**Hand-over after the visit to the bicycle-shop group**

They want a pocket chain breaker under their own label, for riders at the roadside and for their shop counters. It pushes a rivet out of a chain or back in, and frees a link left stiff by joining. Volume is 50,000 a year.

**The chain.** 1/2 x 3/32 inch to ISO 9633: pitch 12.7 mm, rollers 7.7 mm (7.8 at most), 2.4 mm between inner plates, plates 1.1 mm thick, inner plate ends 8.7 mm high, 6.8 mm over the plates, rivets 3.6 x 7.3 mm. It is often still a closed loop on the bicycle. They also sell 12-speed chains. Laid flat, these have the underside of the upper inner plate only 3.7 mm up, against 4.6 mm on the standard chain.

**What it must do**
- Push with 2 kN at the rivet for 60 N of hand force.
- Let the user stop a rivet to within 0.3 mm, so that it stays hanging in the outer plate.
- Free a stiff link. This takes about 1 kN and must shift the rivet in one plate only.
- Take 4 kN at the rivet without a lasting bend.
- Survive 100 N on the handle against a jammed rivet: the handle stays straight and nothing breaks.
- Pack into 80 x 65 x 15 mm and weigh 90 g at most.
- Lose no parts in the grass during use.
- Let a shop replace whatever bears on the rivet with an ordinary spanner, because that always gets damaged.
- Still work by hand after a winter in a damp saddle bag.

**Cost.** Works cost of 4.50 euros at most, packed.

**Who makes it.** We do, as a hand-tool firm with presses, lathes, mills, grinders and an assembly line. Regular suppliers cover forgings, castings, cold-formed parts, mouldings, springs, heat treatment and plating.

## Design

**What the rivet asks for**

A rivet that sits centrally has its near end (7.3 + 6.8) / 2 = 7.05 mm above the face the chain lies on. It must travel that far to leave the far plate. At 2 kN this is 14 J. For joining, a rivet that hangs only in the near outer plate stands 13 mm above that face, so the tool must open wider than that.

**1. A screw, not a lever.** At 60 N, 14 J needs about 235 mm of hand travel. A lever 80 mm long swung through a right angle gives 126 mm. A screw spreads the travel over 6.7 turns and stays where it is left.

**2. An open C-frame.** A frame with a column on each side of the screw would carry the thrust with little bending, but a closed chain loop could not be laid in from the front. So one spine stands behind the chain, and the front is open from anvil to barrel, 18.5 mm high.

**3. Thread 3/8-24 UNF.** A quarter turn is the smallest move a hand makes surely, and here it is 0.26 mm. M10 x 1.5 would give 0.38 mm and miss the 0.3 mm. M8 is too small for the pin's hexagon to pass (decision 8).
- With the bar slid out, the hand acts about 45 mm from the axis, so 60 N gives 2.7 N m.
- Thrust = 2,700 / (4.42 x tan(2.2° + 9.8°) + 0.15 x 1.1) ≈ 2.4 kN, with grease and a friction coefficient of 0.15.
- The 2.2° lead angle is well under the 9.8° friction angle, so the screw locks itself.

**Holding one rivet on the axis**

**4. A lower fork to locate, an anvil to carry.** Two prongs slip between the chain's plates on either side of a roller. The seat is 8 mm wide, and its bottom lies 3.85 mm behind the axis, so a 7.7 mm roller pushed home is on the axis. A 7.8 mm roller sits 0.05 mm forward.
- The far plate rests on the 8 mm thick anvil. Its 4.2 mm slot passes the 3.6 mm rivet and is open in front, so a chain with its rivet standing out can be withdrawn.
- The fork starts 2.4 mm above the anvil, because the two far plates take 2.2 mm and a casting varies. It is cast 1.4 mm thick, with its top at 3.8 mm.
- A 12-speed chain offers only 3.7 mm. As cast, the fork would foul it by 0.1 mm. A fork cast at 1.3 mm would just touch at nominal size and still foul on half the castings. So the fork's top is milled to 3.6 mm above the anvil, 0.1 mm clear of these chains, which leaves it 1.2 mm thick and costs one more cut. The cutter stops 0.7 mm short of the spine.

**5. An upper fork for stiff links.** On the anvil the far outer plate is backed and cannot move away. The upper fork holds the near inner plate instead and leaves the far side free.
- It is 2.1 mm thick inside the chain's 2.4 mm. With 1 kN on the prongs, bending 3 mm behind the load is 1,000 x 3 / (7.7 x 2.1² / 6) ≈ 530 MPa. At the lower fork's 1.2 mm it would be about 1,620 MPa, well past yield.
- The seat edges stay square. An inner plate's end overlaps the prong by only 0.35 mm, and a 0.5 mm radius would remove that.

**A frame that takes 4 kN**

**6. One steel casting.** The spine is 7.4 mm deep and about 10.5 mm wide at its front, just under the barrel. Taken alone, its front sees 4,000 x 8.7 x 3.1 / 219 + 4,000 / 52 ≈ 570 MPa. That rules out aluminium, since even 7075-T6 yields near 500 MPa. I choose 42CrMo4 at about 42 HRC, which yields near 1,200 MPa. The peak in the throat corner is estimated at 1,020 MPa, still to be tested.

Milling from bar would cut most of the block away, and a forging would still need its forks and slot milled. Investment casting forms forks, slot, spine and grip together, which serves the cost aim. It asks for rounded roots and walls of about 1.5 mm. Only the short lower fork is thinner.

**7. A loop grip.** It is 4.2 mm thick and reaches 60.7 mm behind the axis. Filling the window would add about 506 mm² x 4.2 mm of steel, or 17 g, and take the tool to 101 g.

**The parts that turn**

**8. A separate pin.** A pin in one piece with the screw would mean scrapping the screw with every damaged tip. The pin has an M5 stud and a 7 mm hexagon for a spanner. The hexagon is 8.08 mm over its corners and passes the barrel's 8.38 mm thread bore, so the screw goes in with the pin attached.
- The tip is 3.3 mm across, 0.15 mm clear all round in a 3.6 mm rivet hole. Its chamfered end is 2.9 mm across, so at 4 kN it presses on a hard, flat-ended rivet with 4,000 / 6.6 ≈ 610 MPa. It is hardened to 54 HRC so that the end doesn't spread.
- It reaches 15.5 mm. When the screw's head meets the barrel, the tip is 0.5 mm inside the slot and the hexagon is 0.4 mm above the upper fork.

**9. The screw.** It is 42CrMo4, turned, with a 12.7 mm head. The 7.9 mm neck lies under the thread's root and serves as thread relief. The thread ends square at the neck, to meet the stop pin (decision 11). Thread and stud hole are cut in one chucking, which keeps the pin on the axis.

**10. A sliding bar.** A fixed centred bar of this length would make the packed tool 93.7 mm long. Sliding, it lies along the grip when packed and reaches 54 mm from the axis in use.
- At 100 N on a 50 mm arm, a 4.5 mm rod sees 100 x 43.65 / 8.95 ≈ 490 MPa where it leaves the head. Cold-drawn C45 yields at about 565 MPa. A 4 mm rod would see 695 MPa.
- Ears 5.3 mm wide are pinched up after fitting and cannot pass the 4.7 mm hole.

**11. A stop pin.** Without one, the screw could be run right out, 27.8 mm from home, and be lost in the grass. A hardened 1.5 mm pin lies across the barrel's mouth, 0.15 mm clear of the neck, and catches the top of the thread 15.8 mm from home. The tip then stands 15.3 mm above the anvil, and 0.7 mm above the rivet of a chain on the upper fork.
- This takes a 9 mm thread, an 18.75 mm neck and a 24.25 mm barrel. At home 5.5 mm of thread is still engaged. At 5.3 kN it sees 5,300 / (π x 8.2 x 5.5 x 0.75) ≈ 50 MPa in shear.
- So short a thread lets the tip sway more before it is loaded. How well it still finds the rivet is to be tested.
- Turned back against the pin with 60 N, the screw pushes with 2,700 / (4.42 x tan 12° + 0.15 x 4.4) ≈ 1.7 kN. That is 480 MPa over the pin's two sections of 1.77 mm², which hardened steel takes. How the top thread bears it is to be tested.

**Making**
- Body: investment cast with a solid barrel; lower fork's top milled; stop pin's hole drilled across the barrel; barrel drilled and tapped in a jig that locates on the roller seats, so the thread follows the seats; hardened, tempered, tumbled, nickel plated, baked. It is tapped while still soft.
- Drive screw: turned, threaded and tapped; cross-drilled in a jig; hardened, tempered, blackened and oiled.
- Drive pin: cold headed, hexagon trimmed, stud rolled; hardened; tip ground.
- T-bar: cropped from cold-drawn wire and chamfered in the header; nickel plated; pinched at assembly.
- Bought: stop pin, grease and threadlocker only.

**Assembly**
1. Pass the bar through the screw's head and pinch both ends.
2. Degrease the stud and its hole, apply threadlocker, and tighten the pin until its hexagon seats.
3. Grease the main thread and run the screw into the barrel until its neck stands in the mouth.
4. Wipe the stop pin's hole and push the stop pin in below the surface, with threadlocker on its last 1.5 mm only, so that none reaches the main thread.
5. Check that the bar slides, the drive pin passes centrally through both forks and the screw stops at the stop pin.

**Check against the brief**
- Standard chain: met at nominal sizes, with 0.2 mm under the lower fork. Casting scatter is to be tested.
- 12-speed chain: met at nominal sizes on the anvil, with 3.7 - 3.6 = 0.1 mm of room over the milled lower fork. The cut must be set from the anvil's face, and its tolerance and any unevenness of the plating kept within that room. The upper fork has only 0.08 mm of room in these chains' inner width of 11/128 inch (2.18 mm), so its fit as cast is to be tested. If castings foul, this fork must be milled too.
- 2 kN for 60 N: met by calculation, 2.4 kN.
- Stopping within 0.3 mm: met, 0.26 mm a quarter turn.
- Stiff link at 1 kN: to be tested. The peak at the fork's root is estimated at 820 MPa, and yield should begin near 1.45 kN, so this fork must not be used to drive rivets out. About 36 N on the bar already gives that thrust, and the model has no warning yet: one must be marked beside the fork.
- 4 kN without lasting bend: to be tested on the anvil, with 1,020 MPa estimated against 1,200; missed on the upper fork (see the jammed rivet below).
- 100 N on a jammed rivet: the bar stays straight, at 490 MPa. Thrust reaches about 5.3 kN if tip friction is ignored. The skin of the throat corner then yields locally, while the spine stays elastic at about 760 MPa. To be tested. On the upper fork, this need and the 4 kN are both missed: 530 x 4 ≈ 2,120 MPa is far past yield. Either the thrust there must be limited, or the buyer must be asked whether both needs may apply to the anvil only.
- Packed size: met, 72.4 x 64.0 x 12.7 mm, with the screw up to half a turn short of home, so that the bar can lie along the grip.
- Mass: met, 84 g.
- No lost parts: met. The ears hold the bar, and the stop pin catches the screw 15.8 mm from home. How the top thread bears a hard turn against it is to be tested. The drive pin can still be changed through the open front, if the spanner holds its hexagon above the upper fork while the bar backs the screw off it. The freed pin then sinks between the prongs until its stud clears the barrel.
- Pin change with a spanner: met, 7 mm.
- Damp winter: to be tested. The whole drive pin, with its ground tip, and the stop pin are bare steel and rely on oil. If the drive pin rusts, it must be blackened like the screw.
- 4.50 euros: not costed. The single casting, the headed pin and bar, and the absence of springs and bushes serve it. The milled fork and the stop pin add to it. All parts, heat treatment, plating, assembly and packing must be priced before release.

design.py (build123d, millimetres) builds the pieces and their assembly, and ends with product, the parts list, where each made piece names the folder of its shop programs. Its other words: bodies: what moves as one, the first standing still; joins: how the copies of a body hold; joints: a tree, each at 0 in the pose drawn; holds_by: the pair that keeps a setting, or hand, or load; stops: copies that meet at the end of a range; followers: pushed along until they touch; order: each copy with the way it comes from, and how far; show: about six seconds of the product at work; stands: false if it is held, hung or bolted down; set: formed after fitting; comes_out: pulls right out; prop: only held or worked on; pushed: stays until it is moved on; yearly: how many are made in a year; spec: the ratings, loads, sizes and flows of such a product; turn: leaves its place by turning.

FILE: design.py
"""Compact bicycle chain breaker: a screw press with a loop grip and a sliding T-bar."""
import math

from build123d import *


# Chain, 1/2 x 3/32 inch to ISO 9633: the workpiece. It is one rigid length, with the play between its plates filled
CHAIN_PITCH, CHAIN_LINKS = 12.7, 6
ROLLER_D, INNER_WIDTH = 7.7, 2.4
PLATE_T, OUTER_PLATE_D, INNER_PLATE_D, WAIST_R = 1.1, 8.2, 8.7, 9
RIVET_D, RIVET_L, RIVET_CHAMFER = 3.6, 7.3, 0.2
PLATE_BEVEL, DIMPLE_R, DIMPLE_L = 0.4, 2.5, 0.3

# Body: the screw's axis is z, the open side is -y
BODY_W, BODY_H, EDGE_R, ROOT_R = 12.6, 50.75, 0.5, 0.8
BARREL_AF, BARREL_FLAT, BARREL_Z, MOUTH_D = 13.5, 7.5, 26.5, 10.3
CHEEK_Y, FLANK_R = -2.5, 4
FLANK_YS = (1, 3.5, 5.5, 4.5, 2, 1, 1, 1)  # where the sides begin to taper, anvil to barrel: the spine swells behind the forks
SPINE_Y, SPINE_T, SHOULDER_Z = 13, 3.6, 32  # the spine's back
JAW_Y, THROAT_Y, THROAT_R = -2.5, 5.6, 1.5
ANVIL_H, SLOT_W = 8, 4.2  # the slot passes the ISO 9633 rivet
LOWER_FORK_Z, LOWER_FORK_T = 10.4, 1.4  # locates: as cast, it passes the far plates of a wide chain
MILL_Z, MILL_Y, MILL_H, MILL_R = 11.6, 4.9, 3, 0.5  # the cut that clears the lower fork's top for the narrowest chains
UPPER_FORK_Z, UPPER_FORK_T = 18, 2.1  # bears the near inner plate when a stiff link is freed
SEAT_W = 8  # as cast and plated, it seats the ISO 9633 roller, 7.8 at most
GRIP_T, GRIP_H, GRIP_Y, GRIP_R, LIMB_W = 4.2, 30, 52.5, 8.2, 4.6
WINDOW_Y, WINDOW_R, GUSSET_Z = 15.7, 4.5, 40

# Drive screw: its end face is z = 0
THREAD_D, THREAD_PITCH = 9.525, 25.4 / 24  # 3/8-24 UNF, greased: it locks itself
THREAD_L, THREAD_CHAMFER = 9, 0.8  # the end inside the barrel; the other end is square and meets the stop pin
NECK_D, NECK_L, NECK_R = 7.9, 18.75, 0.5
HEAD_D, HEAD_L, HEAD_CHAMFER, HEAD_BREAK = 12.7, 12.7, 1, 0.4
CROSS_D, CROSS_Z = 4.7, 33.75
STUD_D, STUD_PITCH = 5, 0.8  # M5, held with threadlocker
TAP_DRILL, TAP_L, DRILL_L, DRILL_ANGLE = 4.2, 10.5, 13, 140
RECESS_D, RECESS_L, SINK_D = 5.2, 1.6, 5.5  # clears the stud's run-out, so that the hexagon seats

# Drive pin: the face that seats on the screw is z = 0
TIP_D, TIP_CHAMFER = 3.3, 0.2
PIN_L = 15.5  # reaches through the far plate into the anvil's slot
CONE_D, CONE_L = 5, 2
HEX_AF, HEX_H = 7, 2.5  # takes a 7 mm spanner
STUD_L, STUD_RUNOUT, STUD_CHAMFER, STUD_ROOT_R = 7.5, 1.2, 0.5, 0.3

# T-bar: along x, with two ears pinched up near each end
BAR_D, BAR_L, BAR_CHAMFER = 4.5, 66, 0.4
PINCH_X, EAR_SPAN, EAR_T, EAR_R = 29.5, 5.3, 1.2, 4.5
DENT_R, DENT_Z = 3, 1.6

# Stop pin: along x, across the barrel's mouth behind the neck
STOP_D, STOP_L, STOP_Y, STOP_Z = 1.5, 8, 4.85, 48.5

SCREW_Z, BAR_TURN, BAR_SHIFT, CHAIN_TURN = 31.5, -25, 1.2, -4

CHAIN_WIDTH = INNER_WIDTH + 4 * PLATE_T
SEAT_Y = (ROLLER_D - SEAT_W) / 2  # a roller that is pushed home lies on the screw's axis
HEAD_Z = THREAD_L + NECK_L
SCREW_L = HEAD_Z + HEAD_L
STUD_BLANK_D = STUD_D - 0.65 * STUD_PITCH
GRIP_SPAN = math.hypot(GRIP_H / 2, GRIP_Y - SPINE_Y)
GRIP_TAPER = math.asin(GRIP_H / 2 / GRIP_SPAN) - math.asin(GRIP_R / GRIP_SPAN)
UP = (Align.CENTER, Align.CENTER, Align.MIN)


def creases(part):
    """The edges at which two faces meet at an angle."""
    normals = {}
    for face in part.faces():
        for edge in face.edges():
            normals.setdefault(edge, []).append(face.normal_at(edge @ 0.5))
    return [edge for edge, (a, b) in normals.items() if a.get_angle(b) > 10]


def loop_outline(inset, root_y):
    """The grip's tapered outline, inset all round, from root_y to its round end."""
    mid, r = GRIP_H / 2, GRIP_R - inset
    root = r / math.cos(GRIP_TAPER) + (GRIP_Y - root_y) * math.tan(GRIP_TAPER)
    y, z = GRIP_Y + r * math.sin(GRIP_TAPER), r * math.cos(GRIP_TAPER)
    with BuildSketch() as outline:
        with BuildLine():
            Polyline((y, mid + z), (root_y, mid + root), (root_y, mid - root), (y, mid - z))
            ThreePointArc((y, mid - z), (GRIP_Y + r, mid), (y, mid + z))
        make_face()
    return outline.face()


def grip():
    with BuildPart() as loop:
        with BuildSketch(Plane.YZ):
            add(loop_outline(0, SPINE_Y))
            Polygon((THROAT_Y + EDGE_R, 0), (SPINE_Y, 0), (SPINE_Y, GRIP_H), (THROAT_Y + EDGE_R, GUSSET_Z), align=None)  # gusset
            window = loop_outline(LIMB_W, WINDOW_Y)
            add(window.fillet_2d(WINDOW_R, window.vertices().group_by(Axis.X)[0]), mode=Mode.SUBTRACT)
        extrude(amount=GRIP_T / 2, both=True)
        fillet(loop.edges().filter_by(Plane.YZ), EDGE_R)
    return loop.part


def make_casting():
    flat, lower_top, upper_top = BARREL_AF / 2, LOWER_FORK_Z + LOWER_FORK_T, UPPER_FORK_Z + UPPER_FORK_T
    with BuildPart() as casting:
        # frame: half a hexagon in front, tapering to the grip behind
        for k, flank_y in enumerate(FLANK_YS):
            with BuildSketch(Plane.XY.offset(k * BODY_H / (len(FLANK_YS) - 1))) as plan:
                side = [(BARREL_FLAT / 2, -flat), (BODY_W / 2, CHEEK_Y), (BODY_W / 2, flank_y), (SPINE_T / 2, SPINE_Y)]
                Polygon(*side, *[(-x, y) for x, y in reversed(side)], align=None)
                front, cheeks, flanks, _ = plan.vertices().group_by(Axis.Y)
                fillet(cheeks + flanks, FLANK_R)
                fillet(front, ROOT_R)
        loft()
        # anvil, two forks and barrel, with three throats between them
        with BuildSketch(Plane.YZ):
            Polygon((JAW_Y, 0), (SPINE_Y, 0), (SPINE_Y, GRIP_H - EDGE_R), (flat, SHOULDER_Z), (flat, BODY_H),
                    (-BARREL_AF, BODY_H), (-BARREL_AF, BARREL_Z), (JAW_Y, BARREL_Z), align=None)
            for low, high, radius in ((ANVIL_H, LOWER_FORK_Z, ROOT_R), (lower_top, UPPER_FORK_Z, THROAT_R), (upper_top, BARREL_Z, THROAT_R)):
                with Locations((THROAT_Y, low)):
                    RectangleRounded(2 * BARREL_AF, high - low, radius, align=(Align.MAX, Align.MIN), mode=Mode.SUBTRACT)
        extrude(amount=BODY_W, both=True, mode=Mode.INTERSECT)
        # rivet slot, open to the front
        with BuildSketch():
            SlotCenterPoint((0, -flat), (0, 0), SLOT_W)
        extrude(amount=ANVIL_H, mode=Mode.SUBTRACT)
        fillet(creases(casting.part), EDGE_R)
        # roller seats: their edges stay square, so that the end of an inner plate bears on both prongs
        with BuildSketch(Plane.XY.offset(LOWER_FORK_Z)):
            SlotCenterPoint((0, -flat), (0, SEAT_Y), SEAT_W)
        extrude(amount=upper_top - LOWER_FORK_Z, mode=Mode.SUBTRACT)
        add(grip())
    return casting.part


def make_body():
    with BuildPart() as body:
        add(make_casting())
        # the lower fork's top is milled from the front
        with BuildSketch(Plane.YZ):
            with Locations((MILL_Y, MILL_Z)):
                RectangleRounded(2 * BARREL_AF, MILL_H, MILL_R, align=(Align.MAX, Align.MIN))
        extrude(amount=BODY_W, both=True, mode=Mode.SUBTRACT)
        with Locations(Plane.YZ * Pos(STOP_Y, STOP_Z)):
            Hole(STOP_D / 2)
        with Locations((0, 0, BODY_H)):
            CounterSinkHole(THREAD_D / 2, MOUTH_D / 2, BODY_H - BARREL_Z + ROOT_R, 90)
    return body.part


def make_drive_screw():
    thread, neck, head = THREAD_D / 2, NECK_D / 2, HEAD_D / 2
    recess, stud, drill, point = RECESS_D / 2, STUD_D / 2, TAP_DRILL / 2, math.tan(math.radians(DRILL_ANGLE / 2))
    with BuildPart() as screw:
        with BuildSketch(Plane.XZ) as section:
            Polygon((0, 0), (thread - THREAD_CHAMFER, 0), (thread, THREAD_CHAMFER), (thread, THREAD_L), (neck, THREAD_L),
                    (neck, HEAD_Z), (head - HEAD_BREAK, HEAD_Z), (head, HEAD_Z + HEAD_BREAK),
                    (head, SCREW_L - HEAD_CHAMFER), (head - HEAD_CHAMFER, SCREW_L), (0, SCREW_L), align=None)
            fillet(section.vertices().sort_by_distance((neck, HEAD_Z))[0], NECK_R)
            # recess and tapped hole for the pin
            Polygon((0, 0), (SINK_D / 2, 0), (recess, SINK_D / 2 - recess), (recess, RECESS_L), (stud, RECESS_L + (recess - stud) / point),
                    (stud, TAP_L), (drill, TAP_L), (drill, DRILL_L), (0, DRILL_L + drill / point), align=None, mode=Mode.SUBTRACT)
        revolve(axis=Axis.Z)
        with Locations(Plane.YZ * Pos(0, CROSS_Z)):
            Hole(CROSS_D / 2)
    return screw.part


def make_drive_pin():
    tip, stud, blank = TIP_D / 2, STUD_D / 2, STUD_BLANK_D / 2
    with BuildPart() as pin:
        with BuildSketch(Plane.XZ):
            Polygon((0, -PIN_L), (tip - TIP_CHAMFER, -PIN_L), (tip, TIP_CHAMFER - PIN_L), (tip, -HEX_H - CONE_L), (CONE_D / 2, -HEX_H),
                    (blank, 0), (blank, STUD_RUNOUT), (stud, STUD_RUNOUT), (stud, STUD_L - STUD_CHAMFER),
                    (stud - STUD_CHAMFER, STUD_L), (0, STUD_L), align=None)
        revolve(axis=Axis.Z)
        with BuildSketch():
            RegularPolygon(HEX_AF / 2, 6, major_radius=False)
        extrude(amount=-HEX_H)
        fillet(pin.faces().filter_by(Plane.XY).sort_by_distance((blank, 0, 0))[0].inner_wires()[0].edges(), STUD_ROOT_R)
    return pin.part


def make_bar_blank():
    with BuildPart() as rod:
        Cylinder(BAR_D / 2, BAR_L, rotation=(0, 90, 0))
        chamfer(rod.edges().filter_by(GeomType.CIRCLE), BAR_CHAMFER)
    return rod.part


def make_t_bar():
    with BuildPart() as bar:
        add(make_bar_blank())
        # the dies dent the rod from both sides ...
        with BuildSketch(Plane.XZ.offset(EAR_T / 2), Plane.XZ.offset(-EAR_T / 2 - BAR_D)):
            with GridLocations(2 * PINCH_X, 2 * (DENT_Z + DENT_R), 2, 2):
                Circle(DENT_R)
        extrude(amount=BAR_D, mode=Mode.SUBTRACT)
        # ... and the metal rises between them as ears
        for x in (-PINCH_X, PINCH_X):
            with BuildSketch(Plane.XZ):
                with Locations((x, EAR_SPAN / 2 - EAR_R)):
                    Circle(EAR_R)
                with Locations((x, EAR_R - EAR_SPAN / 2)):
                    Circle(EAR_R, mode=Mode.INTERSECT)
                Rectangle(BAR_L - 2 * BAR_CHAMFER, EAR_SPAN, mode=Mode.INTERSECT)
            extrude(amount=EAR_T / 2, both=True)
    return bar.part


def make_stop_pin():
    with BuildPart() as pin:
        Cylinder(STOP_D / 2, STOP_L, rotation=(0, 90, 0))
    return pin.part


def link_plate(end_d):
    reach = WAIST_R + end_d / 2
    rise, share = math.sqrt(reach ** 2 - (CHAIN_PITCH / 2) ** 2), end_d / 2 / reach
    x, y = CHAIN_PITCH / 2 * (1 - share), rise * share
    with BuildSketch() as plate:
        with BuildLine():
            for way in (1, -1):
                ThreePointArc((-x, way * y), (0, way * (rise - WAIST_R)), (x, way * y))
                ThreePointArc((way * x, y), (way * (CHAIN_PITCH + end_d) / 2, 0), (way * x, -y))
        make_face()
    return plate.sketch


def make_chain():
    with BuildPart() as chain:
        for k in range(CHAIN_LINKS):
            z, end_d = (INNER_WIDTH / 2, INNER_PLATE_D) if k % 2 else (INNER_WIDTH / 2 + PLATE_T, OUTER_PLATE_D)
            with BuildSketch(Plane.XY.offset(z), Plane.XY.offset(-z - PLATE_T)):
                with Locations(((k - (CHAIN_LINKS - 1) / 2) * CHAIN_PITCH, 0)):
                    add(link_plate(end_d))
            extrude(amount=PLATE_T)
        levels = chain.edges().group_by(Axis.Z)
        chamfer(levels[0] + levels[-1], PLATE_BEVEL)
        with GridLocations(CHAIN_PITCH, 0, CHAIN_LINKS + 1, 1):
            Cylinder(ROLLER_D / 2, INNER_WIDTH)
            Cylinder(RIVET_D / 2, RIVET_L)
            with Locations(*[(0, 0, end * (RIVET_L / 2 + DIMPLE_R - DIMPLE_L)) for end in (-1, 1)]):
                Sphere(DIMPLE_R, rotation=(90, 0, 0), mode=Mode.SUBTRACT)
        Hole(RIVET_D / 2)
    return chain.part


def make_chain_rivet():
    with BuildPart() as rivet:
        Cylinder(RIVET_D / 2, RIVET_L, align=UP)
        chamfer(rivet.edges().filter_by(GeomType.CIRCLE), RIVET_CHAMFER)
    return rivet.part


if __name__ == "__main__":
    screw_place = Location((0, 0, SCREW_Z), (0, 0, BAR_TURN))
    assembly = Compound(children=[
        Location((0, 0, 0)) * make_body(),  # Body-1
        screw_place * make_drive_screw(),  # Drive screw-1
        screw_place * make_drive_pin(),  # Drive pin-1
        screw_place * Location((BAR_SHIFT, 0, CROSS_Z)) * make_t_bar(),  # T-bar-1
        Location((0, STOP_Y, STOP_Z)) * make_stop_pin(),  # Stop pin-1
        Location((0, 0, ANVIL_H + CHAIN_WIDTH / 2), (0, 0, CHAIN_TURN)) * make_chain(),  # Chain-1
        Location((0, 0, SCREW_Z - PIN_L - RIVET_L)) * make_chain_rivet(),  # Chain rivet-1
    ])

DEGREES_PER_MM = 360 / THREAD_PITCH
STROKE_IN = SCREW_Z + HEAD_Z - BODY_H  # until the head meets the barrel, with the pin's tip in the anvil's slot
STOP_DROP = math.sqrt((STOP_D / 2) ** 2 - (STOP_Y - THREAD_D / 2) ** 2)
STROKE_OUT = STOP_Z - STOP_DROP - THREAD_L - SCREW_Z  # until the top of the thread meets the stop pin
RIVET_HOME = SCREW_Z - PIN_L - ANVIL_H - (CHAIN_WIDTH + RIVET_L) / 2  # the rivet stands out equally on both sides
RIVET_OUT = SCREW_Z - PIN_L - ANVIL_H  # the rivet leaves the far plate
EAR_DROP = EAR_SPAN / 2 - math.sqrt(CROSS_D ** 2 - EAR_T ** 2) / 2
BAR_TRAVEL = PINCH_X - math.sqrt(EAR_R ** 2 - (EAR_R - EAR_DROP) ** 2) - HEAD_D / 2  # until an ear meets the head
BAR_WAY = [math.cos(math.radians(BAR_TURN)), math.sin(math.radians(BAR_TURN)), 0]
CHAIN = "bicycle chain 1/2 x 3/32 inch"

product = {
    "name": "Bicycle chain breaker",
    "yearly": 50000,
    "pieces": {
        "Body": {"folder": "body", "material": "alloy steel 42CrMo4", "finish": "matt nickel",
                 "threads": [{"male": False, "d": THREAD_D, "pitch": THREAD_PITCH, "from": [0, 0, BODY_H], "to": [0, 0, BARREL_Z]}]},
        "Drive screw": {"folder": "drive_screw", "material": "alloy steel 42CrMo4", "finish": "blackened steel",
                        "threads": [{"male": True, "d": THREAD_D, "pitch": THREAD_PITCH, "from": [0, 0, 0], "to": [0, 0, THREAD_L]},
                                    {"male": False, "d": STUD_D, "pitch": STUD_PITCH, "from": [0, 0, RECESS_L], "to": [0, 0, TAP_L]}]},
        "Drive pin": {"folder": "drive_pin", "material": "alloy steel 42CrMo4", "finish": "polished steel",
                      "threads": [{"male": True, "d": STUD_D, "pitch": STUD_PITCH, "from": [0, 0, STUD_L], "to": [0, 0, STUD_RUNOUT]}]},
        "T-bar": {"folder": "t_bar", "material": "steel C45", "finish": "nickel", "set": True},
        "Stop pin": {"bought": "hardened dowel pin 1.5 x 8 mm", "material": "steel", "finish": "polished steel"},
        "Chain": {"bought": CHAIN, "material": "steel", "finish": "#6c6f76 steel", "prop": True},
        "Chain rivet": {"bought": CHAIN, "material": "steel", "finish": "#6c6f76 steel"},  # work like the chain, not a part of the tool
    },
    "bodies": {"frame": ["Body-1", "Stop pin-1", "Chain-1"], "screw": ["Drive screw-1", "Drive pin-1"], "bar": ["T-bar-1"], "rivet": ["Chain rivet-1"]},
    "joins": [["Chain-1", "Body-1", "rests"],
              ["Stop pin-1", "Body-1", "glue"],  # threadlocker on its outer end
              ["Drive pin-1", "Drive screw-1", "glue"]],  # threadlocker on the degreased and tightened stud
    "joints": [
        {"name": "press", "type": "screw", "on": "frame", "moves": "screw", "at": [0, 0, BODY_H], "axis": [0, 0, -1], "pitch": THREAD_PITCH,
         "range": [-STROKE_OUT * DEGREES_PER_MM, STROKE_IN * DEGREES_PER_MM]},
        {"name": "bar", "type": "turn-slide", "on": "screw", "moves": "bar", "at": [0, 0, SCREW_Z + CROSS_Z], "axis": BAR_WAY,
         "range": {"slide": [-BAR_TRAVEL - BAR_SHIFT, BAR_TRAVEL - BAR_SHIFT], "turn": [-180, 180]}, "holds_by": "hand"},
        {"name": "rivet", "type": "slide", "on": "frame", "moves": "rivet", "at": [0, 0, ANVIL_H], "axis": [0, 0, -1],
         "range": [0, STROKE_IN], "comes_out": True},  # its press fit in the outer plates holds it
    ],
    "stops": [
        {"joint": "press", "at": STROKE_IN * DEGREES_PER_MM, "between": ["Drive screw-1", "Body-1"]},
        {"joint": "press", "at": -STROKE_OUT * DEGREES_PER_MM, "between": ["Drive screw-1", "Stop pin-1"]},
        {"joint": "bar.slide", "at": BAR_TRAVEL - BAR_SHIFT, "between": ["T-bar-1", "Drive screw-1"]},
        {"joint": "bar.slide", "at": -BAR_TRAVEL - BAR_SHIFT, "between": ["T-bar-1", "Drive screw-1"]},
    ],
    "followers": [{"joint": "rivet", "between": ["Chain rivet-1", "Drive pin-1"], "pushed": True}],
    "order": [
        {"put": ["Body-1"]},
        {"group": "screw", "steps": [
            {"put": ["Drive screw-1"]},
            {"put": ["T-bar-1"], "from": BAR_WAY, "travel": (BAR_L + HEAD_D) / 2 + 1},
            {"put": ["Drive pin-1"], "from": [0, 0, -1], "travel": TAP_L}]},
        {"put": ["@screw"], "from": [0, 0, 1], "travel": BODY_H - SCREW_Z + PIN_L + 2},  # screwed in with grease
        {"put": ["Stop pin-1"], "from": [1, 0, 0], "travel": 12},
        {"put": ["Chain-1", "Chain rivet-1"], "from": [0, -1, 0], "travel": 20},  # the user backs the screw off first
    ],
    "show": [
        {"move": {"press": RIVET_HOME * DEGREES_PER_MM}, "seconds": 1},
        {"move": {"bar.slide": BAR_TRAVEL - BAR_SHIFT}, "seconds": 0.6},
        {"move": {"press": RIVET_OUT * DEGREES_PER_MM}, "seconds": 2},
        {"move": {"bar.slide": 0}, "seconds": 0.5},
        {"move": {"press": -4 * 360}, "seconds": 2.4},
    ],
    "stands": False,
    "spec": {
        "work": [{"drive": "press", "by": "hand", "out": "rivet", "travel": STROKE_IN, "newtons": 2000}],
        "loads": [{"joint": "press", "newton_metres": 5},  # a full 100 N on the bar, slid to one end
                  # proof load, on the anvil beside the slot
                  {"on": "Body-1", "newtons": 4000, "way": [0, 0, -1], "at": [SLOT_W / 2 + 1, 0, ANVIL_H]},
                  # freeing a stiff link shifts the rivet in one plate of the two: 1000 N, half of it on each prong
                  *[{"on": "Body-1", "newtons": 500, "way": [0, 0, -1], "at": [side * INNER_PLATE_D / 2, 0, UPPER_FORK_Z + UPPER_FORK_T]} for side in (-1, 1)]],
        "grams": 84,  # without the chain
    },
}
